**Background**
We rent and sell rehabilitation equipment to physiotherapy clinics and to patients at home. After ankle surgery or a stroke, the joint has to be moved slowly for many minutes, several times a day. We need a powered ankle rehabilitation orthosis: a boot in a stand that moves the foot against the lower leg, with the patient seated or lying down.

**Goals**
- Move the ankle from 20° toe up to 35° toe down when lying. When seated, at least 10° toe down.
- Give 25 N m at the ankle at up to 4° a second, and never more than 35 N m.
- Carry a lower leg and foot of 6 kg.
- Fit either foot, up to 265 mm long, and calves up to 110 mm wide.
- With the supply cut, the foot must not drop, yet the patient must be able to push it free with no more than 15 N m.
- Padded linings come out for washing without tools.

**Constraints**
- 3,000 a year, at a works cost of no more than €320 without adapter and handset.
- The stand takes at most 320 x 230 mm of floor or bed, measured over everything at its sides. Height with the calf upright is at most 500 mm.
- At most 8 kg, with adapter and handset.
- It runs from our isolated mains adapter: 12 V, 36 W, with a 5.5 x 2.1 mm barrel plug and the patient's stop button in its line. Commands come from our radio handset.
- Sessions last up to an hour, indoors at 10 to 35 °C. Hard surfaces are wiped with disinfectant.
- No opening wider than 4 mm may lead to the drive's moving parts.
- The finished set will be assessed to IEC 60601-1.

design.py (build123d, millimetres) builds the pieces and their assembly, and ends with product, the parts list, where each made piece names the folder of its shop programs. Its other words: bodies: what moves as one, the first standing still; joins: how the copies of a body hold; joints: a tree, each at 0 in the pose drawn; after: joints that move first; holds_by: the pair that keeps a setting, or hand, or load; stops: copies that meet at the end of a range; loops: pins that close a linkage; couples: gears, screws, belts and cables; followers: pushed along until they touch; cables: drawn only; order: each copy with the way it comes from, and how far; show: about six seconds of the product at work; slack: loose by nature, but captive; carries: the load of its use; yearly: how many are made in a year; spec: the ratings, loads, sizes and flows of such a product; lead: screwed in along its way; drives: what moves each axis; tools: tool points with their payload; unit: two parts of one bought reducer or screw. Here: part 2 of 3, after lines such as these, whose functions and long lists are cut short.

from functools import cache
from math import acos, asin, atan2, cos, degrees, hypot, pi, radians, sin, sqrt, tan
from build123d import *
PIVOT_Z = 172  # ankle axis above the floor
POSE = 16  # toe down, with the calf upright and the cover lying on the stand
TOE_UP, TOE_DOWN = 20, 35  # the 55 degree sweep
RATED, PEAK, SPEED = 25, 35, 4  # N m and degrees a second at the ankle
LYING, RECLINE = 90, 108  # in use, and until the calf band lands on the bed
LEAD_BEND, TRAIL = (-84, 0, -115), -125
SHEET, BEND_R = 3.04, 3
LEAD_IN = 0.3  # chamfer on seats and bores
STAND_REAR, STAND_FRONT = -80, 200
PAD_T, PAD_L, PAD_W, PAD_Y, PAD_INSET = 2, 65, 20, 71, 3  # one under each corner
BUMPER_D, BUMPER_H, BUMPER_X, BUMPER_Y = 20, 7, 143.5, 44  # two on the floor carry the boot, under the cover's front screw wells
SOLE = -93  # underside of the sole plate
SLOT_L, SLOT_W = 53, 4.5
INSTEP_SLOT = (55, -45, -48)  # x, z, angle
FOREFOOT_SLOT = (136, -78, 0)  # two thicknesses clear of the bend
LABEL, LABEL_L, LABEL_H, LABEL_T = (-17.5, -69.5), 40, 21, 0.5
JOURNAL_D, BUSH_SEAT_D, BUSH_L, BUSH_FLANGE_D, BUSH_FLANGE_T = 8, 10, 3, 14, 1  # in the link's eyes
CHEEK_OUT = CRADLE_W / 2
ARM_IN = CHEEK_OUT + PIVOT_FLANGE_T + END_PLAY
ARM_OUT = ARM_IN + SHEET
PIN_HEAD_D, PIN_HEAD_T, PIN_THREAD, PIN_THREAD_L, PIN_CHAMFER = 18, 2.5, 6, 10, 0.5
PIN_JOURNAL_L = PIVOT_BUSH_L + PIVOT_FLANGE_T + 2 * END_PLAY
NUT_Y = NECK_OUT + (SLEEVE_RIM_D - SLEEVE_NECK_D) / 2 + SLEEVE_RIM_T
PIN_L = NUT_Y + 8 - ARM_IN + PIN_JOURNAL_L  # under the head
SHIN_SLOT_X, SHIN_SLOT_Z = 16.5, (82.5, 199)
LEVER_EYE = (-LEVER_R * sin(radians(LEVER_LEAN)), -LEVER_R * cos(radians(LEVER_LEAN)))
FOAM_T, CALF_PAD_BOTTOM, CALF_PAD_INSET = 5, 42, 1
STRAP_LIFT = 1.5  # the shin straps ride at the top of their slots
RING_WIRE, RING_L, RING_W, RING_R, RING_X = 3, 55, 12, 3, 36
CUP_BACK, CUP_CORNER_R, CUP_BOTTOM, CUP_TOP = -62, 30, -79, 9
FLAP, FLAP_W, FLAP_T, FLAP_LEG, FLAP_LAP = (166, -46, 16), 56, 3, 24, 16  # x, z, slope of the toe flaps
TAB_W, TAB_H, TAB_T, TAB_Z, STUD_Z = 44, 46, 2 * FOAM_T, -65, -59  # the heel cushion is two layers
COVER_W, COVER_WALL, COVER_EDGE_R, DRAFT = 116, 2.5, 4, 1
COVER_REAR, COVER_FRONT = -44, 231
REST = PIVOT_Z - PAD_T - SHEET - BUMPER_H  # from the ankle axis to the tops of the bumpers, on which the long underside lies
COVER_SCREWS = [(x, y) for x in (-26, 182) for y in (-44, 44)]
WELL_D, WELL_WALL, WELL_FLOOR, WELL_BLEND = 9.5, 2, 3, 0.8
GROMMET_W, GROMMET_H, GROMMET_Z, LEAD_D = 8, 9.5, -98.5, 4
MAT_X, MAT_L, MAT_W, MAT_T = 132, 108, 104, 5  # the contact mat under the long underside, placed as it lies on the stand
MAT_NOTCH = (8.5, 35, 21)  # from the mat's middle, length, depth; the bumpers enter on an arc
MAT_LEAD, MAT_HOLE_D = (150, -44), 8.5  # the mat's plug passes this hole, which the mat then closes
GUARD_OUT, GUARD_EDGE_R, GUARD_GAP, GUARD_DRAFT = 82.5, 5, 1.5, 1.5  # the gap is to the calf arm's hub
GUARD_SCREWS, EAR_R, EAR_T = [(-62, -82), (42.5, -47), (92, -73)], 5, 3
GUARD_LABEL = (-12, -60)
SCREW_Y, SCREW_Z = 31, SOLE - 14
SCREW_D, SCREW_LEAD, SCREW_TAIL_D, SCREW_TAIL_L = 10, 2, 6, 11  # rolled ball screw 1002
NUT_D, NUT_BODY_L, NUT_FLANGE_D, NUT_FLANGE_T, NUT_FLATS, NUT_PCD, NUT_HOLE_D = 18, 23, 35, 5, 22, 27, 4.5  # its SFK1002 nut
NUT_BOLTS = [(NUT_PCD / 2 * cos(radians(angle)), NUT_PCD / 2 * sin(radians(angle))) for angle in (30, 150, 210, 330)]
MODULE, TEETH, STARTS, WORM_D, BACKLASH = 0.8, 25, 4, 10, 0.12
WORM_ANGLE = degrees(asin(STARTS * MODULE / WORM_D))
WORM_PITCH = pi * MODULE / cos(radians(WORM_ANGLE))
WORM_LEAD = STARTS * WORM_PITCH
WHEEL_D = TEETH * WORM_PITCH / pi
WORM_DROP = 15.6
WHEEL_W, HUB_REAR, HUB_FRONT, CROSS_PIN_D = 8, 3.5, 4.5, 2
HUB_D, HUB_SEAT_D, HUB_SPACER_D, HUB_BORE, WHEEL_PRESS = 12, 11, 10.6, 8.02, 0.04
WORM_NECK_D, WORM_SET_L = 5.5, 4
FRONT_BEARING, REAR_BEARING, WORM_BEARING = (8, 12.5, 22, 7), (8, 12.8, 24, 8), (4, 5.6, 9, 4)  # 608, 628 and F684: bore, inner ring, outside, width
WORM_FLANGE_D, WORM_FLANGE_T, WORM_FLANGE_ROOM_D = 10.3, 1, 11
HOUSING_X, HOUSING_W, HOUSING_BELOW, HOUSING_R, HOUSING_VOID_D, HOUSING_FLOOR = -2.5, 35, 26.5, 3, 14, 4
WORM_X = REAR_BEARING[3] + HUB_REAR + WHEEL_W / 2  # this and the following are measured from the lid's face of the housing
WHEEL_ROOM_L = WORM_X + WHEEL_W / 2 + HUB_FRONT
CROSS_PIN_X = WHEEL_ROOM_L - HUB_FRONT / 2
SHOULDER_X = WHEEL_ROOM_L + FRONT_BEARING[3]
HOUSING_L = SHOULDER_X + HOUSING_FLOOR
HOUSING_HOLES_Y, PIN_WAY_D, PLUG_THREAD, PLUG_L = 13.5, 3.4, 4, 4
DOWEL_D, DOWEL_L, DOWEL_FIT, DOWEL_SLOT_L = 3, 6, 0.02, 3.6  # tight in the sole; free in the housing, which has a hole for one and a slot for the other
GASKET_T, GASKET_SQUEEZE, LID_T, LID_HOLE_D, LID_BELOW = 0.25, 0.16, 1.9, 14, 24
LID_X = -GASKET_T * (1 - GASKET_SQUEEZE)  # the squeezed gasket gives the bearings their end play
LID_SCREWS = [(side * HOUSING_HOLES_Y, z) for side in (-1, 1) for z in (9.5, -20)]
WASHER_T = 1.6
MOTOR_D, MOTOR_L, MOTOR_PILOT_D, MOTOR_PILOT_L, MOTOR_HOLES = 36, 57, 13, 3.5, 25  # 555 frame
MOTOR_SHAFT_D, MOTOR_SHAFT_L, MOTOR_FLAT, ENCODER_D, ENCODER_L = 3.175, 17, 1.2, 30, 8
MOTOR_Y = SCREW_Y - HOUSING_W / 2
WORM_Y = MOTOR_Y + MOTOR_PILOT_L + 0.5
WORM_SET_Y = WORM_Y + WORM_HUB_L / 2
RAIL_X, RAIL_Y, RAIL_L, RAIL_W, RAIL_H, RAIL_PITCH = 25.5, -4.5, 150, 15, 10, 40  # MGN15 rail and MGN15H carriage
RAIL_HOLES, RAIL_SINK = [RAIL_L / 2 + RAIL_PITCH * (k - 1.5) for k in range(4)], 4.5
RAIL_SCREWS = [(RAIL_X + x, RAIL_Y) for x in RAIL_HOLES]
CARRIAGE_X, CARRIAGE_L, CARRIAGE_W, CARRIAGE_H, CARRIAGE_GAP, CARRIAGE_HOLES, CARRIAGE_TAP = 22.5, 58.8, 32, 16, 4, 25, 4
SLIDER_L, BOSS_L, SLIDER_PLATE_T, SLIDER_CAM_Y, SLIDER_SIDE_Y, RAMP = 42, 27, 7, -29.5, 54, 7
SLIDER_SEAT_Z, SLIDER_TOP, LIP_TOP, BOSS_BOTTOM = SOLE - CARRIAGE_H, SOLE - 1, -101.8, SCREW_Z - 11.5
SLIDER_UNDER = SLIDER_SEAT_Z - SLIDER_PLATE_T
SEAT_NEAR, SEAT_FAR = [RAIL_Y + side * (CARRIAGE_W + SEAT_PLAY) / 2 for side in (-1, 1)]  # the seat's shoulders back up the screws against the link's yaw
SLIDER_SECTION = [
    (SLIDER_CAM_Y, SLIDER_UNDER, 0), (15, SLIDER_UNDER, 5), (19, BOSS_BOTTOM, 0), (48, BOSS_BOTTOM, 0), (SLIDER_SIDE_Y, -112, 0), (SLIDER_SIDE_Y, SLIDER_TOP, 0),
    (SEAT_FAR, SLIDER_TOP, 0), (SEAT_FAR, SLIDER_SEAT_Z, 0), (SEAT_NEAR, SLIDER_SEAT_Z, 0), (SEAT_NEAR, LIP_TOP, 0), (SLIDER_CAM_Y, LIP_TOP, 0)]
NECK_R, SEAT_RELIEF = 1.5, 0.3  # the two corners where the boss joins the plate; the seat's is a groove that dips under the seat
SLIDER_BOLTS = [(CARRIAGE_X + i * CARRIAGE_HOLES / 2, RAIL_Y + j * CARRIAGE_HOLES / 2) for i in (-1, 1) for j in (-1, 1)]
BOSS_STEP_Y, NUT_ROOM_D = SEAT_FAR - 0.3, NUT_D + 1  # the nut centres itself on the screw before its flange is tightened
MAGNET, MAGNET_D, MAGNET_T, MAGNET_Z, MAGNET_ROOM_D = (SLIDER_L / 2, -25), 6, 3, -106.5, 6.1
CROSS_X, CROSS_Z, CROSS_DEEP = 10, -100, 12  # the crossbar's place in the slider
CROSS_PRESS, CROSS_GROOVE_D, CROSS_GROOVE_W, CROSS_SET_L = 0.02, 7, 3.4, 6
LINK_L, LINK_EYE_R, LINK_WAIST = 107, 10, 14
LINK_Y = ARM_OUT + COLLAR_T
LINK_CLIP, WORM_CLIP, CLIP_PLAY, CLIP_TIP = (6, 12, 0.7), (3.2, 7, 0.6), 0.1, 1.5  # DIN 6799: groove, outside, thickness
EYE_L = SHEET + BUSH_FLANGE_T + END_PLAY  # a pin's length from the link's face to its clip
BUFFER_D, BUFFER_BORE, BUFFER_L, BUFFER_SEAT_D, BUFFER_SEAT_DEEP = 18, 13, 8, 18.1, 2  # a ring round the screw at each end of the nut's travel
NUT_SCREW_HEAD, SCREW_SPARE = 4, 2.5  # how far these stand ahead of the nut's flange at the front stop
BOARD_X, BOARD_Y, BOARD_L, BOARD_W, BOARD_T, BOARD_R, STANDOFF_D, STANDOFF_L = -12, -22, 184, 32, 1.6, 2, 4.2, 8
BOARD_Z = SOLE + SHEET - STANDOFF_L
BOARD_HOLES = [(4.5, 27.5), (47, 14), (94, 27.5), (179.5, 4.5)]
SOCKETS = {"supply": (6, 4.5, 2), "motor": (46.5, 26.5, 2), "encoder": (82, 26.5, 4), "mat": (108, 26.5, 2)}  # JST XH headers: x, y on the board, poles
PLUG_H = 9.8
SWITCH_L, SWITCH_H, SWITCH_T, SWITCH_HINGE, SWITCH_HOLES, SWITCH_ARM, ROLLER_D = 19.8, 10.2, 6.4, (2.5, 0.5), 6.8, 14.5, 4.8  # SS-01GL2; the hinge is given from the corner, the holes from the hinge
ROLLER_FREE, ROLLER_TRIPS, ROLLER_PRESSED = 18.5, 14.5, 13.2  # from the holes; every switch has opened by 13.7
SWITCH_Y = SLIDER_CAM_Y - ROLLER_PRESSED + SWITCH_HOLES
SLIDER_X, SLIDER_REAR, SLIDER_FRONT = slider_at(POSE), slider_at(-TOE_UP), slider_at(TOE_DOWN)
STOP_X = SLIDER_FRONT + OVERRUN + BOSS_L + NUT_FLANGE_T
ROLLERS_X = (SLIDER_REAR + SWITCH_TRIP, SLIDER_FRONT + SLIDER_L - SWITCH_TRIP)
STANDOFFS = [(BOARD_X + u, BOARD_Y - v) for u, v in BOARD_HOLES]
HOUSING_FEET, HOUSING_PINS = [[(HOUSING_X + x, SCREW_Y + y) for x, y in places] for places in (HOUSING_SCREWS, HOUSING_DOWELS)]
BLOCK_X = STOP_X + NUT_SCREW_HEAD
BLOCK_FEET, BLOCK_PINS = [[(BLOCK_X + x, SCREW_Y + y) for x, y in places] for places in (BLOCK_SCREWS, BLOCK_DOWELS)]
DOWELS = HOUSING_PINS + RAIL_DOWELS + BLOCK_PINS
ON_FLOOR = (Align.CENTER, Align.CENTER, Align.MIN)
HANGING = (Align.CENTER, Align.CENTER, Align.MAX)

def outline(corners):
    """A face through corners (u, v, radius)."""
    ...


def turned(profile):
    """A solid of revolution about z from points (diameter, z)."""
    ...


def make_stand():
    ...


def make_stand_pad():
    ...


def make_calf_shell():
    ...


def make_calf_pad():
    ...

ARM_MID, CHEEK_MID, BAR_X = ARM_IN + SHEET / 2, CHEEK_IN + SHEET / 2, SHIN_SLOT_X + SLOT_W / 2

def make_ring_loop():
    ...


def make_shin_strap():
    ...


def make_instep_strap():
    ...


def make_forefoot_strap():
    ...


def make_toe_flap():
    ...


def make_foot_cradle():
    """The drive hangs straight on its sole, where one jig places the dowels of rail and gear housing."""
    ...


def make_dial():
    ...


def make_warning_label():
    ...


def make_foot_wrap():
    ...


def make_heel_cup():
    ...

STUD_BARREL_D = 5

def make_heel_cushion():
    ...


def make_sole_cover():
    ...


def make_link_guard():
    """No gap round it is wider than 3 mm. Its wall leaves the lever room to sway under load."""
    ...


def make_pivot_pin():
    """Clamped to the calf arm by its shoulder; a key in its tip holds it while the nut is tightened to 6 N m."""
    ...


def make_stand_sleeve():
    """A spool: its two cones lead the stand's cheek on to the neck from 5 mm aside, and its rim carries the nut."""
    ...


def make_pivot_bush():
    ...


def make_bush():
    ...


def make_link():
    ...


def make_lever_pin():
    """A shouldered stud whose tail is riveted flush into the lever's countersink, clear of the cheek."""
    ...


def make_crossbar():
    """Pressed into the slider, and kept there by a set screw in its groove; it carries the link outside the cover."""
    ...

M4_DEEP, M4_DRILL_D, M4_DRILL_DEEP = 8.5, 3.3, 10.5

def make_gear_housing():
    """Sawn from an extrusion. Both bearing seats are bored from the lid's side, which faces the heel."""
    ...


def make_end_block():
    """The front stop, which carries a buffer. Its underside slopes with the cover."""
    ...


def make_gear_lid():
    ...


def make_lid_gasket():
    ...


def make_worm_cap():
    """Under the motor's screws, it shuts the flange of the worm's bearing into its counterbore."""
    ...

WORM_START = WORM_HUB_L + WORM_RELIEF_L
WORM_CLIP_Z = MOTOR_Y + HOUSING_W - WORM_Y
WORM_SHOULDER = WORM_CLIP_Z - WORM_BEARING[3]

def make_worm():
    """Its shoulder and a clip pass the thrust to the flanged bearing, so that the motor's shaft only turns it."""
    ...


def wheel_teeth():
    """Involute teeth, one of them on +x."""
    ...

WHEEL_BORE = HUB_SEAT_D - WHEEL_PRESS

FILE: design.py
@cache
def make_worm_wheel():
    twist = degrees(WHEEL_W * tan(radians(WORM_ANGLE)) / (WHEEL_D / 2))
    with BuildPart() as part:
        add(Solid.extrude_linear_with_rotation(Pos(0, 0, -WHEEL_W / 2) * Rot(0, 0, -twist / 2) * wheel_teeth(), (0, 0, 0), (0, 0, WHEEL_W), twist))
        with Locations((0, 0, WHEEL_W / 2)):
            CounterSinkHole(WHEEL_BORE / 2, WHEEL_BORE / 2 + LEAD_IN, WHEEL_W, 90)
    return part.part


HUB_ENDS = (-WHEEL_W / 2 - HUB_REAR, WHEEL_W / 2 + HUB_FRONT)
HUB_SIDE = [(HUB_SPACER_D, HUB_ENDS[0]), (HUB_SPACER_D, -WHEEL_W / 2 - 0.5), (HUB_SEAT_D, -WHEEL_W / 2), (HUB_SEAT_D, WHEEL_W / 2), (HUB_D, WHEEL_W / 2), (HUB_D, HUB_ENDS[1])]


def make_wheel_hub():
    """The steel spacer between the two bearings; the wheel is pressed on its knurled seat."""
    with BuildPart() as part:
        add(turned([(0, HUB_ENDS[0]), *HUB_SIDE, (0, HUB_ENDS[1])]))
        with Locations((0, 0, HUB_ENDS[1])):
            CounterSinkHole(HUB_BORE / 2, HUB_BORE / 2 + LEAD_IN, 3 * WHEEL_W, 90)
        with BuildSketch(Plane.YZ):
            with Locations((0, CROSS_PIN_X - WORM_X)):
                Circle(CROSS_PIN_D / 2)
        extrude(amount=HUB_D, both=True, mode=Mode.SUBTRACT)
    return part.part


def slider_section(corners):
    with BuildSketch() as section:
        add(outline(corners))
        with Locations((SEAT_FAR, SLIDER_SEAT_Z - SEAT_RELIEF + NECK_R)):
            Circle(NECK_R, mode=Mode.SUBTRACT)
    return section.sketch


def make_slider():
    """Sawn from an extrusion; its lip carries the position magnet and the ramps for the end switches."""
    with BuildPart() as part:
        extrude(Plane.YZ * slider_section(SLIDER_SECTION), amount=SLIDER_L)
        with BuildSketch(Plane.XY.offset(SOLE)):
            for x, way in ((0, 1), (SLIDER_L, -1)):
                Polygon((x, SLIDER_CAM_Y), (x + way * RAMP, SLIDER_CAM_Y), (x, SLIDER_CAM_Y + RAMP), align=None)
            with Locations((BOSS_L, BOSS_STEP_Y)):
                RectangleRounded(SLIDER_L, SLIDER_SIDE_Y, NECK_R, align=(Align.MIN, Align.MIN))
        extrude(amount=30, dir=(0, 0, -1), mode=Mode.SUBTRACT)
        with Locations(Plane.YZ.offset(BOSS_L) * Pos(SCREW_Y, SCREW_Z)):
            CounterSinkHole(NUT_ROOM_D / 2, NUT_ROOM_D / 2 + LEAD_IN, BOSS_L, 90)
            with Locations(*NUT_BOLTS):
                CounterBoreHole(M4_DRILL_D / 2, 4 / 2, M4_DEEP, M4_DRILL_DEEP)
        with Locations(*[(x, y, SLIDER_SEAT_Z) for x, y in SLIDER_BOLTS]):
            Hole(3.4 / 2, SLIDER_PLATE_T)
        with Locations(Location((*MAGNET, SLIDER_UNDER), (180, 0, 0))):
            Hole(MAGNET_ROOM_D / 2, MAGNET_Z - SLIDER_UNDER)
        with Locations(Plane.ZX.offset(SLIDER_SIDE_Y) * Pos(CROSS_Z, CROSS_X)):
            CounterSinkHole(JOURNAL_D / 2, JOURNAL_D / 2 + LEAD_IN, CROSS_DEEP, 90)
        with Locations(Location((0, SLIDER_SIDE_Y - CROSS_DEEP / 2, CROSS_Z), (0, -90, 0))):  # tapped M3, for the crossbar's set screw
            Hole(3 / 2, CROSS_X)
    return part.part


def make_control_board():
    with BuildPart() as part:
        with BuildSketch():
            RectangleRounded(BOARD_L, BOARD_W, BOARD_R, align=(Align.MIN, Align.MIN))
            with Locations(*BOARD_HOLES):
                Circle(3.2 / 2, mode=Mode.SUBTRACT)
        extrude(amount=BOARD_T)
    return part.part


# ---- Bought parts
def screw(length, head, key):
    """A socket screw; head: points (diameter, z) from the shank up to the top."""
    d, top = head[0][0], head[-1][1]
    with BuildPart() as part:
        add(turned([(0, -length), (0.78 * d, -length), (d, 0.12 * d - length), *head, (0, top)]))
        with BuildSketch(Plane.XY.offset(top)):
            RegularPolygon(key / 2, 6, major_radius=False)
        extrude(amount=-0.4 * d, mode=Mode.SUBTRACT)
    return part.part


def make_cap_screw(length, d=3):
    head_d, key = {3: (5.5, 2.5), 4: (7, 3)}[d]
    return screw(length, [(d, 0), (head_d, 0), (head_d, 0.9 * d), (0.9 * head_d, d)], key)


def make_button_screw(length, d=3):
    head_d, height, key = {3: (5.7, 1.65, 2), 4: (7.6, 2.2, 2.5)}[d]
    return screw(length, [(d, 0), (head_d, 0), (head_d, 0.15 * height), (0.82 * head_d, 0.64 * height), (0.47 * head_d, height)], key)


def make_countersunk_screw(length):
    return screw(length, [(3, -1.86), (6.72, 0)], 2)


def make_set_screw(length):
    return screw(length, [(3, 0)], 1.5)


def make_rod(d, length, chamfer):
    """A dowel or a disc magnet."""
    return turned([(0, 0), (d - 2 * chamfer, 0), (d, chamfer), (d, length - chamfer), (d - 2 * chamfer, length), (0, length)])


SCREW_SEAT_X = 0.5  # the journal stops short of the rear bearing's face, so that the nut clamps the stack
SCREW_TAIL = SCREW_SEAT_X - SCREW_TAIL_L
SCREW_TIP = STOP_X + SCREW_SPARE - HOUSING_X


def make_ball_screw():
    """Bought with its ends machined; z is measured from the housing's lid face. The ball track is not drawn"""
    with BuildPart() as part:
        add(turned([(0, SCREW_TAIL), (SCREW_TAIL_D - 1.2, SCREW_TAIL), (SCREW_TAIL_D, SCREW_TAIL + 0.6), (SCREW_TAIL_D, SCREW_SEAT_X), (JOURNAL_D - 0.6, SCREW_SEAT_X),
                    (JOURNAL_D, SCREW_SEAT_X + 0.5), (JOURNAL_D, SHOULDER_X), (SCREW_D, SHOULDER_X), (SCREW_D, SCREW_TIP - 0.5), (SCREW_D - 1, SCREW_TIP), (0, SCREW_TIP)]))
        with BuildSketch(Plane.YZ):
            with Locations((0, CROSS_PIN_X)):
                Circle(CROSS_PIN_D / 2)
        extrude(amount=SCREW_D, both=True, mode=Mode.SUBTRACT)
    return part.part


def make_ball_nut():
    with BuildPart() as part:
        with BuildSketch():
            Circle(NUT_FLANGE_D / 2)
            Rectangle(NUT_FLANGE_D + 2, NUT_FLATS, mode=Mode.INTERSECT)
            with Locations(*NUT_BOLTS):
                Circle(NUT_HOLE_D / 2, mode=Mode.SUBTRACT)
        extrude(amount=NUT_FLANGE_T)
        add(turned([(0, 0), (NUT_D, 0), (NUT_D, 0.5 - NUT_BODY_L), (NUT_D - 1, -NUT_BODY_L), (0, -NUT_BODY_L)]))
        Hole(SCREW_D / 2 + 0.05)
    return part.part


def make_lock_nut():
    with BuildPart() as part:
        with BuildSketch():
            RegularPolygon(5, 6, major_radius=False)
        extrude(amount=7)
        add(turned([(6, 0), (10, 0), (11.6, 0.6), (11.6, 4.6), (9.4, 5.2), (9.4, 6.3), (8, 7), (6, 7)]), mode=Mode.INTERSECT)
    return part.part


def make_ring(bore, outside, length):
    return turned([(bore, 0), (outside, 0), (outside, length), (bore, length)])


def make_inner_ring(bore, ring, outside, width):
    return turned([(bore + 0.5, 0), (ring, 0), (ring, width), (bore + 0.5, width), (bore, width - 0.25), (bore, 0.25)])


def make_outer_ring(bore, ring, outside, width):
    seal, land = ring + 0.3, outside - 0.14 * outside
    return turned([(seal, 0.3), (land, 0.3), (land, 0), (outside - 0.4, 0), (outside, 0.2), (outside, width - 0.2), (outside - 0.4, width), (land, width), (land, width - 0.3), (seal, width - 0.3)])


def make_flanged_outer_ring():
    _, _, outside, width = WORM_BEARING
    with BuildPart() as part:
        add(make_outer_ring(*WORM_BEARING))
        with Locations((0, 0, width - WORM_FLANGE_T)):
            add(make_ring(outside - 0.5, WORM_FLANGE_D, WORM_FLANGE_T))
    return part.part


def make_e_clip(groove, outside, thick):
    with BuildPart() as part:
        with BuildSketch():
            Circle(outside / 2)
            Circle(groove / 2, mode=Mode.SUBTRACT)
            Rectangle(outside, 0.88 * groove, align=(Align.MIN, Align.CENTER), mode=Mode.SUBTRACT)
        extrude(amount=thick)
    return part.part


def make_spring_pin():
    """As fitted; free, it is 2.2 across."""
    return turned([(1.2, 0), (1.7, 0), (CROSS_PIN_D + 0.04, 0.5), (CROSS_PIN_D + 0.04, HUB_D - 0.5), (1.7, HUB_D), (1.2, HUB_D)])


def make_motor_stator():
    back, play = -MOTOR_L - ENCODER_L, MOTOR_SHAFT_D + 0.08
    with BuildPart() as part:
        add(turned([(play, MOTOR_PILOT_L), (MOTOR_PILOT_D - 0.6, MOTOR_PILOT_L), (MOTOR_PILOT_D - 0.04, MOTOR_PILOT_L - 0.3), (MOTOR_PILOT_D - 0.04, 0), (MOTOR_D - 2, 0), (MOTOR_D, -1), (MOTOR_D, -MOTOR_L),
                    (ENCODER_D, -MOTOR_L), (ENCODER_D, back + 1), (ENCODER_D - 2, back), (0, back), (0, back + 2), (play, back + 2), (play, 3 - MOTOR_L), (24, 3 - MOTOR_L), (24, -6), (play, -6)]))
        with GridLocations(MOTOR_HOLES, 0, 2, 1):
            Hole(3 / 2, 4.5)
    return part.part


def make_motor_rotor():
    back = 3 - MOTOR_L - ENCODER_L
    with BuildPart() as part:
        add(turned([(0, MOTOR_SHAFT_L), (MOTOR_SHAFT_D - 0.6, MOTOR_SHAFT_L), (MOTOR_SHAFT_D, MOTOR_SHAFT_L - 0.5), (MOTOR_SHAFT_D, -6.1), (8, -6.1), (8, -9), (23, -12), (23, -41), (10, -44),
                    (10, 3.1 - MOTOR_L), (MOTOR_SHAFT_D, 3.1 - MOTOR_L), (MOTOR_SHAFT_D, back), (0, back)]))
        with Locations((MOTOR_FLAT, 0, MOTOR_PILOT_L + 1)):
            Box(1, MOTOR_SHAFT_D, MOTOR_SHAFT_L, align=(Align.MIN, Align.CENTER, Align.MIN), mode=Mode.SUBTRACT)
    return part.part


RAIL_FLANK = [(RAIL_W / 2, 0), (RAIL_W / 2, -5.5), (RAIL_W / 2 - 1.2, -7), (RAIL_W / 2, -8.5), (RAIL_W / 2, -RAIL_H)]
RAIL_SECTION = [*RAIL_FLANK, *[(-y, z) for y, z in RAIL_FLANK[::-1]]]


def make_guide_rail():
    with BuildPart() as part:
        with BuildSketch(Plane.YZ):
            Polygon(*RAIL_SECTION, align=None)
        extrude(amount=RAIL_L, dir=(1, 0, 0))
        with Locations(*[Location((x, 0, -RAIL_H), (180, 0, 0)) for x in RAIL_HOLES]):
            CounterBoreHole(3.5 / 2, 6 / 2, RAIL_SINK, RAIL_H)
    return part.part


def make_guide_carriage():
    with BuildPart() as part:
        with BuildSketch(Plane.YZ):
            with Locations((0, -CARRIAGE_GAP)):
                Rectangle(CARRIAGE_W, CARRIAGE_H - CARRIAGE_GAP, align=(Align.CENTER, Align.MAX))
            Polygon(*[(y + (0.05 if y > 0 else -0.05), z - 0.3 * (z == -RAIL_H)) for y, z in RAIL_SECTION], align=None, mode=Mode.SUBTRACT)
        extrude(amount=CARRIAGE_L / 2, both=True)
        with Locations(Location((0, 0, -CARRIAGE_H), (180, 0, 0))):
            with GridLocations(CARRIAGE_HOLES, CARRIAGE_HOLES, 2, 2):
                Hole(3 / 2, CARRIAGE_TAP)
    return part.part


# The end switch lies on its side, with its lever's hinge at the origin and the roller toward -x and +y.
ROLLER_OUT, ROLLER_OUT_AT_TRIP = [height - SWITCH_HOLES - ROLLER_D / 2 for height in (ROLLER_FREE, ROLLER_TRIPS)]
ROLLER = (-sqrt(SWITCH_ARM**2 + ROLLER_OUT_AT_TRIP**2 - ROLLER_OUT**2), ROLLER_OUT)


def make_switch_body():
    with BuildPart() as part:
        with BuildSketch():
            with Locations(SWITCH_HINGE):
                Rectangle(SWITCH_L, SWITCH_H, align=(Align.MAX, Align.MAX))
        extrude(amount=SWITCH_T / 2, both=True)
        with BuildSketch():
            Polygon((1.2, -1.2), (1.2, 2), (-8, 2), (-8, 0.4), (-1.5, -1.2), align=None)
        extrude(amount=1.7, both=True, mode=Mode.SUBTRACT)
        Cylinder(0.4, SWITCH_T)
    return part.part


def make_switch_lever():
    x, y = ROLLER
    with BuildPart() as part:
        with BuildSketch():
            Polygon((0, 0.3), (0, 0.9), (x, y - 0.7), (x, y - 1.3), align=None)
            Circle(1)
            with Locations(ROLLER):
                Circle(ROLLER_D / 2)
            Circle(0.44, mode=Mode.SUBTRACT)
        extrude(amount=1.6, both=True)
    return part.part


def make_socket(poles):
    """JST XH header, open toward +z, with its key slot."""
    with BuildPart() as part:
        Box(2.5 * poles + 2.4, 5.8, 7, align=ON_FLOOR)
        with Locations((0, 0, 2)):
            Box(2.5 * poles + 0.8, 4.2, 6, align=ON_FLOOR, mode=Mode.SUBTRACT)
        with Locations((0, 2.5, 3)):
            Box(1.6, 1, 5, align=ON_FLOOR, mode=Mode.SUBTRACT)
    return part.part


def make_plug(poles):
    with BuildPart() as part:
        with Locations((0, 0, 2)):
            Box(2.5 * poles + 0.84, 4.2, PLUG_H - 2, align=ON_FLOOR)
        with Locations((0, 2.4, 3.5)):
            Box(1.4, 0.8, 5, align=ON_FLOOR)
    return part.part


def make_grommet():
    """The strain relief moulded on the lead; the cover's wall lies in its groove, from x = 0 inward."""
    with BuildPart() as part:
        with Locations((COVER_WALL / 2 + 0.25, 0, SOLE - GROMMET_Z)):
            Box(COVER_WALL + 1, GROMMET_W, GROMMET_H, align=HANGING)
            chamfer(part.edges().filter_by(Axis.X).group_by(Axis.Z)[0], 1)
            with GridLocations(COVER_WALL + 2, 0, 2, 1):
                Box(1.5, GROMMET_W + 4, GROMMET_H + 1, align=HANGING)
        with Locations(Plane.YZ.offset(-1.5)):
            Cone(2.8, 3.6, 6, align=HANGING)
        Cylinder(LEAD_D / 2, 30, rotation=(0, 90, 0), mode=Mode.SUBTRACT)
    return part.part


def make_contact_mat():
    """Its notches leave room for the bumpers and for the cover's front screws."""
    x, length, deep = MAT_NOTCH
    with BuildPart() as part:
        with BuildSketch():
            RectangleRounded(MAT_L, MAT_W, 4)
            with Locations((x, -MAT_W / 2), (x, MAT_W / 2)):
                Rectangle(length, 2 * deep, mode=Mode.SUBTRACT)
        extrude(amount=-MAT_T)
    return part.part


def make_dc_socket():
    """Moulded inline socket for a 5.5 x 2.1 barrel plug; the lead leaves at z = 0."""
    ribs = [point for k in range(3) for point in ((6 + k, -3 * k), (6.5 + k, -3 * k - 2), (5.2 + k, -3 * k - 2), (5.2 + k, -3 * k - 3))]
    return turned([(0, 0), *ribs, (10.5, -9), (11.5, -11), (9.5, -17), (12.5, -24), (13, -43), (12, -44), (5.6, -44), (5.6, -34), (2, -34), (2, -42), (0, -42)])


def make_strap_ring():
    with BuildPart() as part:
        with BuildLine() as way:
            FilletPolyline(*[(i * RING_W / 2, j * RING_L / 2) for i, j in ((-1, 1), (1, 1), (1, -1), (-1, -1))], radius=RING_R, close=True)
        with BuildSketch(Plane(way.wire() @ 0, z_dir=way.wire() % 0)):
            Circle(RING_WIRE / 2)
        sweep(path=way.wire())
    return part.part


def make_heel_stud():
    """Its post passes the outer layer of the cushion only, so that the screw's head is buried between the layers."""
    return turned([(3, -FOAM_T), (STUD_BARREL_D, -FOAM_T), (STUD_BARREL_D, 0), (10, 0), (10, 1.5), (5, 2.5), (5, 4), (8.5, 5.5), (9, 7.5), (6, 9.5), (0, 10), (0, 0), (3, 0)])


# ---- Places
CALF = Pos(0, 0, PIVOT_Z)
FOOT = CALF * Rot(0, POSE, 0)
TO_X, TO_Y, FLIP = Rot(0, 90, 0), Rot(-90, 0, 0), Rot(180, 0, 0)  # a piece's z laid along x, along y, downward
SIDES = (Rot(0, 0, 180), Rot(0, 0, 0))  # near, far
LEVER = CALF * Pos(LEVER_EYE[0], 0, LEVER_EYE[1])
SLIDER = FOOT * Pos(SLIDER_X, 0, 0)
CROSS = SLIDER * Pos(CROSS_X, 0, CROSS_Z)
LINK = Location(Plane(LEVER.position, x_dir=CROSS.position - LEVER.position, z_dir=(0, 1, 0))) * Pos(0, 0, LINK_Y)
HOUSING = FOOT * Pos(HOUSING_X, SCREW_Y, SCREW_Z)
BLOCK = FOOT * Pos(BLOCK_X, SCREW_Y, SCREW_Z)
NUT = SLIDER * Pos(BOSS_L, SCREW_Y, SCREW_Z) * Location(Plane.YZ)
on_screw = lambda x: HOUSING * Pos(x, 0, 0) * TO_X
MOTOR_X = HOUSING_X + WORM_X
on_motor = lambda y: FOOT * Pos(MOTOR_X, y, SCREW_Z - WORM_DROP) * TO_Y
on_worm = lambda y: on_motor(y) * Rot(0, 0, 90)  # its set screw faces the plug
WHEEL_TURN = 360 / TEETH * ((WORM_Y + WORM_START - SCREW_Y) / WORM_PITCH % 1)  # a tooth lies in the worm's groove
BOARD = FOOT * Pos(BOARD_X, BOARD_Y, BOARD_Z) * FLIP
ON_BOARD = {name: BOARD * Pos(x, y, BOARD_T) for name, (x, y, _) in SOCKETS.items()}
ON_BOARD["supply"] *= Pos(0, 3.5, 2.9) * Rot(90, 0, 0)  # side entry, facing the middle of the sole
SWITCH_Z = BOARD_Z - BOARD_T - SWITCH_T / 2
SWITCHES = [FOOT * Pos(x + way * SWITCH_ARM, SWITCH_Y, SWITCH_Z) * Rot(0, 90 - 90 * way, 0) for x, way in zip(ROLLERS_X, (1, -1))]
STUD = FOOT * Pos(CUP_BACK - TAB_T, 0, STUD_Z) * Rot(0, -90, 0)
DC_SOCKET = Pos(-144.5, 0, 52) * Rot(0, 30, 0)


def over_foot(x, z, angle):
    """A strap or flap across the foot, its width along a line at that angle."""
    return FOOT * Pos(x, 0, z) * Rot(0, -angle, 0) * Location(Plane.YZ)


if __name__ == "__main__":
    bush, pivot_bush, lock_nut, clip, label = make_bush(), make_pivot_bush(), make_lock_nut(), make_e_clip(*LINK_CLIP), make_warning_label()
    pad, pin, sleeve, dial = make_stand_pad(), make_pivot_pin(), make_stand_sleeve(), make_dial()
    loop, ring, shin, flap, cushion = make_ring_loop(), make_strap_ring(), make_shin_strap(), make_toe_flap(), make_heel_cushion()
    switch, lever, standoff, dowel = make_switch_body(), make_switch_lever(), make_ring(3, STANDOFF_D, STANDOFF_L), make_rod(DOWEL_D, DOWEL_L, 0.3)
    cap6, cap8, cap40, nut_screw = make_cap_screw(6), make_cap_screw(8), make_cap_screw(40), make_cap_screw(12, 4)
    button6, button8, button10, sunk8 = make_button_screw(6), make_button_screw(8), make_button_screw(10), make_countersunk_screw(8)
    buffer = make_ring(BUFFER_BORE, BUFFER_D, BUFFER_L)
    shins = [CALF * Pos(0, 0, z + STRAP_LIFT) for z in SHIN_SLOT_Z]
    assembly = Compound(children=[
        Location() * make_stand(),  # Stand-1
        *[Pos(x, y, 0) * pad for x in (STAND_REAR + PAD_INSET + PAD_L / 2, STAND_FRONT - PAD_INSET - PAD_L / 2) for y in (-PAD_Y, PAD_Y)],  # Stand pad
        *[Pos(BUMPER_X, y, PAD_T + SHEET) * make_rod(BUMPER_D, BUMPER_H, 0.5) for y in (-BUMPER_Y, BUMPER_Y)],  # Bumper
        CALF * make_calf_shell(),  # Calf shell-1
        CALF * make_calf_pad(),  # Calf pad-1
        *[place * loop for place in shins],  # Ring loop
        *[place * Pos(RING_X, -ARM_MID, 0) * Rot(90, 0, 0) * ring for place in shins],  # Strap ring
        *[place * shin for place in shins],  # Shin strap
        *[CALF * side * Pos(0, ARM_IN - PIN_JOURNAL_L, 0) * TO_Y * pin for side in SIDES],  # Pivot pin
        *[CALF * side * Pos(0, ARM_OUT, 0) * TO_Y * sleeve for side in SIDES],  # Stand sleeve
        *[CALF * side * Pos(0, NUT_Y, 0) * TO_Y * Rot(0, 0, 30) * lock_nut for side in SIDES],  # Lock nut
        LEVER * Pos(0, ARM_OUT, 0) * TO_Y * make_lever_pin(),  # Lever pin-1
        LEVER * Pos(0, LINK_Y + EYE_L, 0) * TO_Y * clip,  # E-clip-1
        LINK * make_link(),  # Link-1
        *[FOOT * side * Pos(0, CHEEK_OUT, 0) * TO_Y * FLIP * pivot_bush for side in SIDES],  # Pivot bush
        *[LINK * Pos(x, 0, SHEET) * FLIP * bush for x in (0, LINK_L)],  # Bush
        FOOT * make_foot_cradle(),  # Foot cradle-1
        *[FOOT * side * Pos(0, CHEEK_OUT, 0) * Rot(90, 180, 0) * dial for side in SIDES],  # Dial
        FOOT * Pos(LABEL[0], -CHEEK_OUT, LABEL[1]) * Rot(90, 0, 0) * label,  # Warning label-1
        FOOT * make_link_guard(),  # Link guard-1
        *[FOOT * Pos(x, CHEEK_OUT + EAR_T, z) * TO_Y * button6 for x, z in GUARD_SCREWS],  # Guard screw
        FOOT * Pos(GUARD_LABEL[0], GUARD_OUT, GUARD_LABEL[1]) * TO_Y * label,  # Warning label-2
        FOOT * make_foot_wrap(),  # Foot wrap-1
        FOOT * make_heel_cup(),  # Heel cup-1
        *[FOOT * Pos(CUP_BACK - k * FOAM_T, 0, TAB_Z) * Location(Plane.YZ) * cushion for k in (1, 2)],  # Heel cushion
        *[over_foot(FLAP[0], FLAP[1], -FLAP[2]) * Pos(0, -k * FLAP_T, 0) * Rot(0, 180 * k, 0) * flap for k in (0, 1)],  # Toe flap
        over_foot(*INSTEP_SLOT) * Pos(0, SLOT_W / 2, 0) * make_instep_strap(),  # Instep strap-1
        over_foot(*FOREFOOT_SLOT) * Pos(0, SLOT_W / 2, 0) * make_forefoot_strap(),  # Forefoot strap-1
        STUD * make_heel_stud(),  # Heel stud-1
        STUD * Pos(0, 0, -FOAM_T) * FLIP * make_ring(3.2, 7, 0.5),  # Stud washer-1
        STUD * Pos(0, 0, -FOAM_T - 0.5) * FLIP * make_button_screw(5),  # Stud screw-1
        FOOT * make_sole_cover(),  # Sole cover-1
        Pos(MAT_X, 0, PIVOT_Z - REST) * make_contact_mat(),  # Contact mat-1
        *[FOOT * Pos(x, y, SOLE - WELL_FLOOR) * FLIP * button6 for x, y in COVER_SCREWS],  # Cover screw
        FOOT * Pos(COVER_REAR, 0, GROMMET_Z) * make_grommet(),  # Grommet-1
        DC_SOCKET * make_dc_socket(),  # DC socket-1
        *[FOOT * Pos(x, y, SOLE + SHEET) * FLIP * dowel for x, y in DOWELS],  # Dowel
        HOUSING * make_gear_housing(),  # Gear housing-1
        *[FOOT * Pos(x, y, SOLE + SHEET) * sunk8 for x, y in HOUSING_FEET],  # Housing screw
        HOUSING * Location(Plane.YZ.offset(-GASKET_T)) * make_lid_gasket(),  # Lid gasket-1
        HOUSING * Location(Plane.YZ.offset(LID_X - LID_T)) * make_gear_lid(),  # Gear lid-1
        *[HOUSING * Pos(LID_X - LID_T, y, z) * TO_X * FLIP * button8 for y, z in LID_SCREWS],  # Lid screw
        on_screw(0) * make_ball_screw(),  # Ball screw-1
        on_screw(HOUSING_L - BUFFER_SEAT_DEEP) * buffer,  # Buffer-1
        BLOCK * make_end_block(),  # End block-1
        BLOCK * Pos(BUFFER_SEAT_DEEP - BUFFER_L, 0, 0) * TO_X * buffer,  # Buffer-2
        *[FOOT * Pos(x, y, SOLE + SHEET) * sunk8 for x, y in BLOCK_FEET],  # Block screw
        on_screw(WORM_X) * make_wheel_hub(),  # Wheel hub-1
        on_screw(WORM_X) * Rot(0, 0, WHEEL_TURN) * make_worm_wheel(),  # Worm wheel-1
        on_screw(CROSS_PIN_X) * TO_X * Pos(0, 0, -HUB_D / 2) * make_spring_pin(),  # Cross pin-1
        on_screw(0) * make_inner_ring(*REAR_BEARING),  # Rear inner ring-1
        on_screw(0) * make_outer_ring(*REAR_BEARING),  # Rear outer ring-1
        on_screw(WHEEL_ROOM_L) * make_inner_ring(*FRONT_BEARING),  # Front inner ring-1

        on_screw(WHEEL_ROOM_L) * make_outer_ring(*FRONT_BEARING),  # Front outer ring-1
        on_screw(-WASHER_T) * make_ring(6.4, 12, WASHER_T),  # Washer-1
        on_screw(-WASHER_T) * FLIP * lock_nut,  # Lock nut-3
        on_motor(MOTOR_Y) * make_motor_stator(),  # Motor stator-1
        on_worm(MOTOR_Y) * make_motor_rotor(),  # Motor rotor-1
        on_motor(MOTOR_Y + HOUSING_W) * make_worm_cap(),  # Worm cap-1
        *[on_motor(MOTOR_Y + HOUSING_W + LID_T) * Pos(x, 0, 0) * cap40 for x in (-MOTOR_HOLES / 2, MOTOR_HOLES / 2)],  # Motor screw
        on_worm(WORM_Y) * make_worm(),  # Worm-1
        on_worm(WORM_SET_Y) * Pos(MOTOR_FLAT + WORM_SET_L, 0, 0) * TO_X * make_set_screw(WORM_SET_L),  # Worm set screw-1
        on_worm(WORM_SET_Y) * Pos(HOUSING_BELOW - WORM_DROP, 0, 0) * TO_X * make_button_screw(PLUG_L, PLUG_THREAD),  # Housing plug-1
        on_motor(WORM_Y + WORM_SHOULDER) * make_inner_ring(*WORM_BEARING),  # Worm inner ring-1
        on_motor(WORM_Y + WORM_SHOULDER) * make_flanged_outer_ring(),  # Worm outer ring-1
        on_worm(WORM_Y + WORM_CLIP_Z) * make_e_clip(*WORM_CLIP),  # Worm clip-1
        FOOT * Pos(RAIL_X, RAIL_Y, SOLE) * make_guide_rail(),  # Guide rail-1
        *[FOOT * Pos(x, y, SOLE - RAIL_H + RAIL_SINK) * FLIP * cap8 for x, y in RAIL_SCREWS],  # Rail screw
        SLIDER * Pos(CARRIAGE_X, RAIL_Y, SOLE) * make_guide_carriage(),  # Guide carriage-1
        SLIDER * make_slider(),  # Slider-1
        *[SLIDER * Pos(x, y, SLIDER_UNDER) * FLIP * button10 for x, y in SLIDER_BOLTS],  # Slider screw
        SLIDER * Pos(*MAGNET, MAGNET_Z - MAGNET_T) * make_rod(MAGNET_D, MAGNET_T, 0.2),  # Magnet-1
        NUT * make_ball_nut(),  # Ball nut-1
        *[NUT * Pos(y, z, NUT_FLANGE_T) * nut_screw for y, z in NUT_BOLTS],  # Nut screw
        CROSS * Pos(0, SLIDER_SIDE_Y, 0) * TO_Y * make_crossbar(),  # Crossbar-1
        CROSS * Pos(-CROSS_GROOVE_D / 2 - CROSS_SET_L, SLIDER_SIDE_Y - CROSS_DEEP / 2, 0) * TO_X * FLIP * make_set_screw(CROSS_SET_L),  # Crossbar set screw-1
        CROSS * Pos(0, LINK_Y + EYE_L, 0) * TO_Y * clip,  # E-clip-2
        *[FOOT * Pos(x, y, SOLE + SHEET) * FLIP * standoff for x, y in STANDOFFS],  # Standoff
        BOARD * make_control_board(),  # Control board-1
        *[BOARD * Pos(x, y, BOARD_T) * cap6 for x, y in BOARD_HOLES],  # Board screw
        *[place * switch for place in SWITCHES],  # End switch
        *[place * lever for place in SWITCHES],  # Switch lever
        ON_BOARD["supply"] * make_socket(2),  # Supply socket-1
        ON_BOARD["motor"] * make_socket(2),  # Motor socket-1
        ON_BOARD["encoder"] * make_socket(4),  # Encoder socket-1
        ON_BOARD["mat"] * make_socket(2),  # Mat socket-1
        *[ON_BOARD[name] * make_plug(2) for name in ("supply", "motor")],  # Power plug
        ON_BOARD["encoder"] * make_plug(4),  # Encoder plug-1
        ON_BOARD["mat"] * make_plug(2),  # Mat plug-1
    ])


def copies(name, *numbers):
    return [f"{name}-{n}" for n in numbers]


def point(place, *at):
    return list((place * Pos(*at)).position)


def way(place, *toward):
    return list((place * Pos(*toward)).position - place.position)


def made(folder, material, finish, **more):
    return {"folder": folder, "material": material, "finish": finish, **more}


def tapped(d, pitch, start, end):
    return {"male": False, "d": d, "pitch": pitch, "from": list(start), "to": list(end)}


def put(names, direction=None, travel=40, **more):
    step = {"put": [names] if isinstance(names, str) else names, **more}
    return {**step, "from": direction, "travel": travel} if direction else step


def lead(d, finish, *points):
    return {"d": d, "finish": finish, "through": [[body, point(place, *at), way(place, *toward)] for body, place, at, toward in points]}


WHITE, BLACK, STEEL = "#dcdde6 paint", "#0c0c10 fabric", "mild steel S235"
FORE, AFT, UP, DOWN, FAR, NEAR = way(FOOT, 1, 0, 0), way(FOOT, -1, 0, 0), way(FOOT, 0, 0, 1), way(FOOT, 0, 0, -1), [0, 1, 0], [0, -1, 0]
MOTOR = "DC motor RS-555 12 V 8 W, 3000 rpm free, 36 mN m/A, 4.3 ohm, stall 2.8 A, with Hall encoder"
BALL_SCREW = "rolled ball screw 10 x 2 with SFK1002 nut, ends machined"
GUIDE = "linear guide MGN15H, rail 150 long"
WORM_RACE = "flanged ball bearing F684ZZ 4 x 9 x 4"
SWITCH = "microswitch SS-01GL2 with roller lever and gold contacts, 30 V 0.1 A"  # its right-angle terminals are left-handed on one and right-handed on the other
LEAD = "DC lead 2 x 0.34 mm2, 12 V 3 A"
DOWEL_COPIES = copies("Dowel", *range(1, len(DOWELS) + 1))

product = {
    "name": "Powered ankle rehabilitation orthosis",
    "yearly": 3000,
    "pieces": {
        "Stand": made("stand", STEEL, WHITE),
        "Stand pad": made("stand_pad", "rubber", "black rubber"),
        "Calf shell": made("calf_shell", STEEL, WHITE),
        "Calf pad": made("calf_pad", "foam", BLACK),  # all foam is faced with cloth
        "Ring loop": made("ring_loop", "fabric", BLACK, flexible=True),
        "Shin strap": made("shin_strap", "fabric", BLACK),
        "Pivot pin": made("pivot_pin", "alloy steel 42CrMo4", "zinc steel", threads=[{"male": True, "d": PIN_THREAD, "pitch": 1, "from": [0, 0, PIN_L], "to": [0, 0, PIN_L - PIN_THREAD_L]}]),
        "Stand sleeve": made("stand_sleeve", "steel C45", "zinc steel"),
        "Lever pin": made("lever_pin", "stainless steel 304", "stainless steel", set=True),
        "Crossbar": made("crossbar", "alloy steel 42CrMo4", "blackened steel"),
        "Link": made("link", STEEL, "zinc steel"),
        "Bush": made("bush", "phosphor bronze", "bronze"),
        "Pivot bush": made("pivot_bush", "phosphor bronze", "bronze"),
        "Foot cradle": made("foot_cradle", STEEL, WHITE),
        "Dial": made("dial", "acrylic", "#2c2f86 plastic"),
        "Warning label": made("warning_label", "PET", "#e6d65a plastic"),
        "Foot wrap": made("foot_wrap", "foam", BLACK),
        "Heel cup": made("heel_cup", "foam", BLACK),
        "Heel cushion": made("heel_cushion", "foam", BLACK),
        "Toe flap": made("toe_flap", "foam", BLACK),
        "Instep strap": made("instep_strap", "fabric", BLACK),
        "Forefoot strap": made("forefoot_strap", "fabric", BLACK),
        "Sole cover": made("sole_cover", "ABS", "#101016 plastic"),
        "Link guard": made("link_guard", "ABS", "#101016 plastic"),
        "Gear housing": made("gear_housing", "aluminium 6063-T6", "aluminium"),
        "Lid gasket": made("lid_gasket", "card", "#7a6248 card"),  # oil-proof gasket paper
        "Gear lid": made("gear_lid", STEEL, "zinc steel"),
        "Worm cap": made("worm_cap", STEEL, "zinc steel"),
        # Ball screw, guide, worm gear and the four bronze bushes run in lithium grease.
        "Wheel hub": made("wheel_hub", "free-cutting steel 11SMnPb30", "steel"),
        "Worm wheel": made("worm_wheel", "acetal (POM)", "white plastic"),
        "Worm": made("worm", "alloy steel 42CrMo4", "steel"),
        "Slider": made("slider", "aluminium 6063-T6", "aluminium"),
        "End block": made("end_block", "aluminium 6063-T6", "aluminium"),
        "Control board": made("control_board", "FR4", "green plastic"),
        # The screws through ABS have a dry nylon patch, and all others go in with thread locker; the nuts lock by their nylon rings.
        "Lock nut": {"bought": "ISO7040 M6"},
        "Washer": {"bought": "ISO7089 M6"},
        "Stud washer": {"bought": "ISO7089 M3"},
        "E-clip": {"bought": "DIN6799 6"},
        "Worm clip": {"bought": "DIN6799 3.2"},
        "Buffer": {"bought": "urethane buffer ring 18 x 13 x 8, 95 Shore A", "material": "polyurethane rubber", "finish": "black rubber", "grams": 1.2},
        "Dowel": {"bought": "ISO2338 3x6"},
        "Magnet": {"bought": "MAGNET 6x3"},
        "Cross pin": {"bought": "coiled spring pin ISO 8750 2 x 12", "material": "spring steel", "finish": "blackened steel", "grams": 0.2},
        "Standoff": {"bought": "STANDOFF M3x8"},
        "Stud screw": {"bought": "ISO7380 M3x5"},
        "Lid screw": {"bought": "ISO7380 M3x8"},
        "Cover screw": {"bought": "ISO7380 M3x6"},
        "Guard screw": {"bought": "ISO7380 M3x6"},
        "Housing screw": {"bought": "ISO10642 M3x8"},
        "Block screw": {"bought": "ISO10642 M3x8"},
        "Motor screw": {"bought": "ISO4762 M3x40"},
        "Worm set screw": {"bought": "ISO4026 M3x4"},
        "Housing plug": {"bought": "ISO7380 M4x4"},
        "Crossbar set screw": {"bought": "ISO4026 M3x6"},
        "Rail screw": {"bought": "ISO4762 M3x8"},
        "Board screw": {"bought": "ISO4762 M3x6"},
        "Slider screw": {"bought": "ISO7380 M3x10"},
        "Nut screw": {"bought": "ISO4762 M4x12"},
        "Front inner ring": {"bought": "BEARING 608"},
        "Front outer ring": {"bought": "BEARING 608"},
        "Rear inner ring": {"bought": "ball bearing 628-2RS 8 x 24 x 8", "material": "steel", "finish": "steel", "grams": 4},
        "Rear outer ring": {"bought": "ball bearing 628-2RS 8 x 24 x 8", "material": "steel", "finish": "steel", "grams": 13},
        "Worm inner ring": {"bought": WORM_RACE, "material": "steel", "finish": "steel", "grams": 0.3},
        "Worm outer ring": {"bought": WORM_RACE, "material": "steel", "finish": "steel", "grams": 0.8},
        "Ball screw": {"bought": BALL_SCREW, "material": "steel", "finish": "steel", "grams": 86,
                       "threads": [{"male": True, "d": SCREW_TAIL_D, "pitch": 1, "from": [0, 0, SCREW_TAIL], "to": [0, 0, SCREW_SEAT_X - 1.5]}]},
        "Ball nut": {"bought": BALL_SCREW, "material": "steel", "finish": "steel", "grams": 52},
        "Motor stator": {"bought": MOTOR, "material": "steel", "finish": "zinc steel", "grams": 160, "threads": [tapped(3, 0.5, (x, 0, 0), (x, 0, -4.5)) for x in (-MOTOR_HOLES / 2, MOTOR_HOLES / 2)]},
        "Motor rotor": {"bought": MOTOR, "material": "steel", "finish": "copper", "grams": 75},
        "Guide rail": {"bought": GUIDE, "material": "steel", "finish": "steel", "grams": 159},
        "Guide carriage": {"bought": GUIDE, "material": "steel", "finish": "steel", "grams": 92,
                           "threads": [tapped(3, 0.5, (x - CARRIAGE_X, y - RAIL_Y, -CARRIAGE_H), (x - CARRIAGE_X, y - RAIL_Y, CARRIAGE_TAP - CARRIAGE_H)) for x, y in SLIDER_BOLTS]},
        "End switch": {"bought": SWITCH, "material": "plastic", "finish": "black plastic", "grams": 1.6},
        "Switch lever": {"bought": SWITCH, "material": "steel", "finish": "steel", "grams": 0.3},
        "Supply socket": {"bought": "JST XH header, 2 poles, side entry, 3 A", "material": "plastic", "finish": "white plastic", "grams": 0.4},
        "Motor socket": {"bought": "JST XH header, 2 poles, top entry, 3 A", "material": "plastic", "finish": "white plastic", "grams": 0.3},
        "Encoder socket": {"bought": "JST XH header, 4 poles, top entry", "material": "plastic", "finish": "white plastic", "grams": 0.5},
        "Power plug": {"bought": "JST XH plug, 2 poles, 3 A", "material": "plastic", "finish": "white plastic", "grams": 0.3},
        "Encoder plug": {"bought": "JST XH plug, 4 poles", "material": "plastic", "finish": "white plastic", "grams": 0.5},
        "Mat socket": {"bought": "JST XH header, 2 poles, top entry, 3 A", "material": "plastic", "finish": "white plastic", "grams": 0.3},
        "Mat plug": {"bought": "JST XH plug, 2 poles, 3 A", "material": "plastic", "finish": "white plastic", "grams": 0.3},
        "Contact mat": {"bought": "sealed contact mat 5 thick, cut to shape, with end resistor and two-core lead", "material": "polyurethane rubber", "finish": "black rubber", "grams": 55},
        "Bumper": {"bought": "self-adhesive rubber bumper 20 x 7", "material": "rubber", "finish": "black rubber", "grams": 2.6},
        "Grommet": {"bought": f"strain-relief grommet of the {LEAD}", "material": "rubber", "finish": "black rubber", "grams": 2},
        "DC socket": {"bought": f"inline barrel socket 5.5 x 2.1 of the {LEAD}", "material": "PVC", "finish": "black plastic", "grams": 9},
        "Strap ring": {"bought": "welded rectangular ring for 50 mm webbing, 3 mm wire", "material": "stainless steel 304", "finish": "stainless steel", "grams": 7},
        "Heel stud": {"bought": "screw-back button stud 9 mm with a 5 mm post, M3", "material": "brass", "finish": "chrome", "grams": 4, "threads": [tapped(3, 0.5, (0, 0, -FOAM_T), (0, 0, 0))]},
    },
    "bodies": {
        "stand": ["Stand-1", *copies("Stand pad", 1, 2, 3, 4), *copies("Bumper", 1, 2)],
        "calf": ["Calf shell-1", "Calf pad-1", "Lever pin-1", "E-clip-1",
                 *[c for name in ("Ring loop", "Strap ring", "Shin strap", "Pivot pin", "Stand sleeve", "Lock nut") for c in copies(name, 1, 2)]],
        "foot": [*[f"{name}-1" for name in (
                     "Foot cradle", "Foot wrap", "Heel cup", "Instep strap", "Forefoot strap", "Heel stud", "Stud washer", "Stud screw", "Sole cover", "Link guard", "Grommet",
                     "Gear housing", "Lid gasket", "Gear lid", "Worm cap", "Housing plug", "Rear outer ring", "Front outer ring", "Worm outer ring", "Motor stator", "Guide rail", "End block",
                     "Control board", "Supply socket", "Motor socket", "Encoder socket", "Encoder plug", "Mat socket", "Mat plug", "Contact mat")],
                 *[c for name in ("Pivot bush", "Dial", "Warning label", "Toe flap", "Heel cushion", "Motor screw", "End switch", "Power plug", "Buffer", "Block screw") for c in copies(name, 1, 2)],
                 *[c for name in ("Cover screw", "Housing screw", "Lid screw", "Rail screw", "Standoff", "Board screw") for c in copies(name, 1, 2, 3, 4)],
                 *copies("Guard screw", 1, 2, 3), *DOWEL_COPIES],
        "slider": ["Slider-1", "Guide carriage-1", "Ball nut-1", "Magnet-1", "Crossbar-1", "Crossbar set screw-1", "E-clip-2", *copies("Slider screw", 1, 2, 3, 4), *copies("Nut screw", 1, 2, 3, 4)],
        "link": ["Link-1", *copies("Bush", 1, 2)],
        "screw": ["Ball screw-1", "Wheel hub-1", "Worm wheel-1", "Cross pin-1", "Rear inner ring-1", "Front inner ring-1", "Washer-1", "Lock nut-3"],
        "rotor": ["Motor rotor-1", "Worm-1", "Worm set screw-1", "Worm inner ring-1", "Worm clip-1"],
        "lead": ["DC socket-1"],
        "rear lever": ["Switch lever-1"],
        "front lever": ["Switch lever-2"],
    },
    "joins": [
        *[[pad, "Stand-1", "glue"] for pad in (*copies("Stand pad", 1, 2, 3, 4), *copies("Bumper", 1, 2))], ["Contact mat-1", "Sole cover-1", "glue"],
        *[[film, "Foot cradle-1", "glue"] for film in ("Dial-1", "Dial-2", "Warning label-1")], ["Warning label-2", "Link guard-1", "glue"],
        # The linings lie on self-adhesive hook tape, and come out for washing
        ["Calf pad-1", "Calf shell-1", "glue"], ["Foot wrap-1", "Foot cradle-1", "glue"],
        # No knots: webbing is sewn to itself round the bar of a slot, and a strap's free end is laid back with hook and loop
        *[[f"{name}-{n}", bar, "tie"] for name in ("Ring loop", "Shin strap") for n in (1, 2) for bar in ("Calf shell-1", f"Strap ring-{n}")],
        *[[piece, "Foot cradle-1", "tie"] for piece in ("Instep strap-1", "Forefoot strap-1")],
        # The toe flaps close on each other with hook and loop, which is not listed
        *[[piece, "Foot wrap-1", "sew"] for piece in ("Heel cup-1", "Toe flap-1", "Toe flap-2")],
        ["Heel cushion-1", "Heel cup-1", "sew"], ["Heel cushion-2", "Heel cushion-1", "sew"],
        ["Lever pin-1", "Calf shell-1", "stake"],
        *[[piece, "Foot cradle-1", "press"] for piece in (*copies("Pivot bush", 1, 2), *DOWEL_COPIES)],
        *[[bush, "Link-1", "press"] for bush in copies("Bush", 1, 2)],
        ["Crossbar-1", "Slider-1", "press"], ["Magnet-1", "Slider-1", "glue"],
        ["Buffer-1", "Gear housing-1", "glue"], ["Buffer-2", "End block-1", "glue"],  # polyurethane adhesive, in their seats
        ["Worm wheel-1", "Wheel hub-1", "press"], ["Cross pin-1", "Wheel hub-1", "press"], ["Cross pin-1", "Ball screw-1", "press"],
        *[[post, "Foot cradle-1", "press"] for post in copies("Standoff", 1, 2, 3, 4)],  # self-clinching
        *[[part, "Control board-1", "solder"] for part in ("End switch-1", "End switch-2", "Supply socket-1", "Motor socket-1", "Encoder socket-1", "Mat socket-1")],
        # The plugs hold by their contacts and friction ramps, and pull out by hand
        ["Power plug-1", "Supply socket-1", "press"], ["Power plug-2", "Motor socket-1", "press"], ["Encoder plug-1", "Encoder socket-1", "press"], ["Mat plug-1", "Mat socket-1", "press"],
    ],
    "joints": [
        # The boot swings freely in the stand's open slots, steadied by the patient's leg, and lifts out of them
        {"name": "recline", "type": "hinge", "on": "stand", "moves": "calf", "at": point(CALF, 0, 0, 0), "axis": NEAR, "range": [0, RECLINE], "holds_by": "hand", "after": {"lead": TRAIL}},
        {"name": "ankle", "type": "hinge", "on": "calf", "moves": "foot", "at": point(CALF, 0, 0, 0), "axis": NEAR, "range": [POSE - TOE_DOWN, POSE + TOE_UP], "after": {"lead": TRAIL, "recline": LYING}},
        {"name": "slider", "type": "slide", "on": "foot", "moves": "slider", "at": point(SLIDER, CARRIAGE_X, RAIL_Y, SOLE - 7), "axis": FORE},
        {"name": "link", "type": "hinge", "on": "slider", "moves": "link", "at": point(CROSS, 0, LINK_Y + SHEET / 2, 0), "axis": FAR},
        {"name": "screw", "type": "hinge", "on": "foot", "moves": "screw", "at": point(HOUSING, WORM_X, 0, 0), "axis": FORE},
        {"name": "rotor", "type": "hinge", "on": "foot", "moves": "rotor", "at": point(on_motor(MOTOR_Y), 0, 0, 0), "axis": FAR},
        {"name": "lead", "type": "hinge", "on": "foot", "moves": "lead", "at": point(FOOT, *LEAD_BEND), "axis": NEAR, "slack": True},
        *[{"name": f"{end} switch", "type": "hinge", "on": "foot", "moves": f"{end} lever", "at": point(place, 0, 0, 0), "axis": way(place, 0, 0, 1), "range": [0, 25]} for end, place in zip(("rear", "front"), SWITCHES)],
    ],
    "stops": [{"joint": "recline", "at": 0, "between": ["Sole cover-1", "Bumper-1"]}],
    "loops": [{"between": ["link", "calf"], "at": point(LEVER, 0, LINK_Y + SHEET / 2, 0), "axis": FAR}],
    "couples": [
        {"follows": "screw", "drive": "slider", "ratio": -360 / SCREW_LEAD, "between": ["Ball screw-1", "Ball nut-1"], "unit": True},
        {"follows": "rotor", "drive": "screw", "ratio": -TEETH / STARTS, "between": ["Worm-1", "Worm wheel-1"], "starts": STARTS},
    ],
    "followers": [{"joint": f"{end} switch", "between": [f"Switch lever-{n}", "Slider-1"], "toward": -1} for n, end in ((1, "rear"), (2, "front"))],
    "drives": [{"joint": "ankle", "by": ["Motor stator-1", "Motor rotor-1"], "rated": RATED, "peak": PEAK, "speed": SPEED, "brake": False}],
    "tools": [{"on": "Foot cradle-1", "at": point(FOOT, 130, 0, SOLE + SHEET), "payload_kg": 6}],
    # Supply: 12 V, 3 A, from an isolated mains adapter through the patient's normally closed stop button, both outside the boot,
    #   to the DC socket; two-core lead to the board's supply socket, then a 3 A fuse. The stop button cuts this rail, and so the drive.
    #   No brake: neither worm nor ball screw locks, so the unpowered drive bears the foot's weight but yields to a push of about 11 N m.
    #   With the supply cut, a relay's resting contact lays 22 ohm, 2 W, across the motor, so that a foot which friction fails to hold sinks slowly.
    #   The relay's coil is fed ahead of a diode in the rail, so that a motor which is pushed cannot open the contact.
    #   Pushed so, the motor feeds the rail: a suppressor diode holds that under 17 V and the ankle under 20 degrees a second, and the buffers stop the armature.
    # 3.3 V, 0.08 A, from the board's regulator: controller, radio module for the handset, encoder, position and tilt sensors.
    #   The controller's program and the handset are not part of this design
    # Motor: red and black 0.34 mm2 wires from the motor socket, on a MOSFET H-bridge. Comparators at its shunt chop the current at about 0.9 A,
    #   Stalled and not chopped, the motor draws 2.8 A, which bridge, plugs and wires bear. The controller reads the same shunt, and reverses at the lower load that the therapist sets.
    # Ankle angle: seven linear Hall sensors on the board read the slider's magnet, so the angle is known at power-on, without a homing run.
    # Speed: the motor's Hall encoder, by a four-core cable to the encoder socket and two inputs of the controller.
    # Posture: an accelerometer on the board gives the sole's slope, and toe down stops where the cover would press on the stand.
    # Contact mat: when it is pressed, the controller stops and reverses the motor; the resistor at its end shows a broken lead.
    # End switches: soldered to the board; each opens the H-bridge's gate drive for its own direction.
    "cables": [
        lead(LEAD_D, "black rubber", ("lead", DC_SOCKET, (0, 0, 0), (0, 0, 1)), ("foot", FOOT, (-72, 0, -105.5), (1, 0, 0.65)), ("foot", FOOT, (COVER_REAR - 9, 0, GROMMET_Z), (1, 0, 0)),
             ("foot", FOOT, (COVER_REAR + 6, 0, GROMMET_Z), (1, 0, 0)), ("foot", FOOT, (-24, -1, -100), (1, -0.15, -0.12)), ("foot", ON_BOARD["supply"], (0, 0, PLUG_H), (0, 0, -1))),
        *[lead(1.6, colour, ("foot", FOOT, (MOTOR_X + ENCODER_D / 2 - 0.2, -48.5, z), (1, 0, 0)), *[("foot", ON_BOARD["motor"], (x, 0, high), (0, 0, -1)) for high in (15, PLUG_H)])
          for colour, x, z in (("red plastic", -1.25, -121), ("black plastic", 1.25, -123.5))],
        lead(3, "grey plastic", ("foot", FOOT, (MOTOR_X + ENCODER_D / 2 - 0.7, -48, -126.5), (1, 0, 0)), ("foot", FOOT, (50, -48.5, -126.5), (1, 0, 0)), ("foot", ON_BOARD["encoder"], (0, 0, PLUG_H), (0, 0, -1))),
        lead(2.5, "black plastic", ("foot", FOOT, (*MAT_LEAD, -123.4), (0, 0, 1)), ("foot", ON_BOARD["mat"], (0, 0, PLUG_H), (0, 0, -1))),
    ],
    # The supply plug, the grommet and the DC socket are one bought lead; two plugs come on the motor's wires, and one on the contact mat's lead
    "order": [
        {"group": "slider", "steps": [put("Slider-1"), put("Crossbar-1", FAR), put("Crossbar set screw-1", AFT, 10), put("Magnet-1", DOWN, 15)]},
        {"group": "wheel", "steps": [put("Wheel hub-1"), put("Worm wheel-1", AFT, 20)]},
        {"group": "motor", "steps": [put(["Motor stator-1", "Motor rotor-1"]), put("Worm-1", FAR)]},
        {"group": "housing", "steps": [put("Gear housing-1"), put("Buffer-1", FORE, 10)]},
        # The worm's set screw is tightened last, with the armature in the middle of its end play.
        {"group": "drive", "steps": [
            put(["Ball screw-1", "Ball nut-1"]), put("@slider", AFT, 160), put("@housing", AFT, 60),
            put(["Front inner ring-1", "Front outer ring-1"], AFT, 50), put("@wheel", AFT), put("Cross pin-1", UP, 25), put(["Rear inner ring-1", "Rear outer ring-1"], AFT),
            put("Washer-1", AFT), put("Lock nut-3", AFT), put("Lid gasket-1", AFT), put("Gear lid-1", AFT), put(copies("Lid screw", 1, 2, 3, 4), AFT),
            put("@motor", NEAR, 4 * WORM_LEAD, lead=WORM_LEAD, at=point(on_motor(0), 0, 0, 0)), put(["Worm inner ring-1", "Worm outer ring-1"], FAR), put("Worm clip-1", UP, 6),
            put("Worm cap-1", FAR), put(copies("Motor screw", 1, 2), FAR, 45), put("Worm set screw-1", DOWN, 15), put("Housing plug-1", DOWN, 10)]},
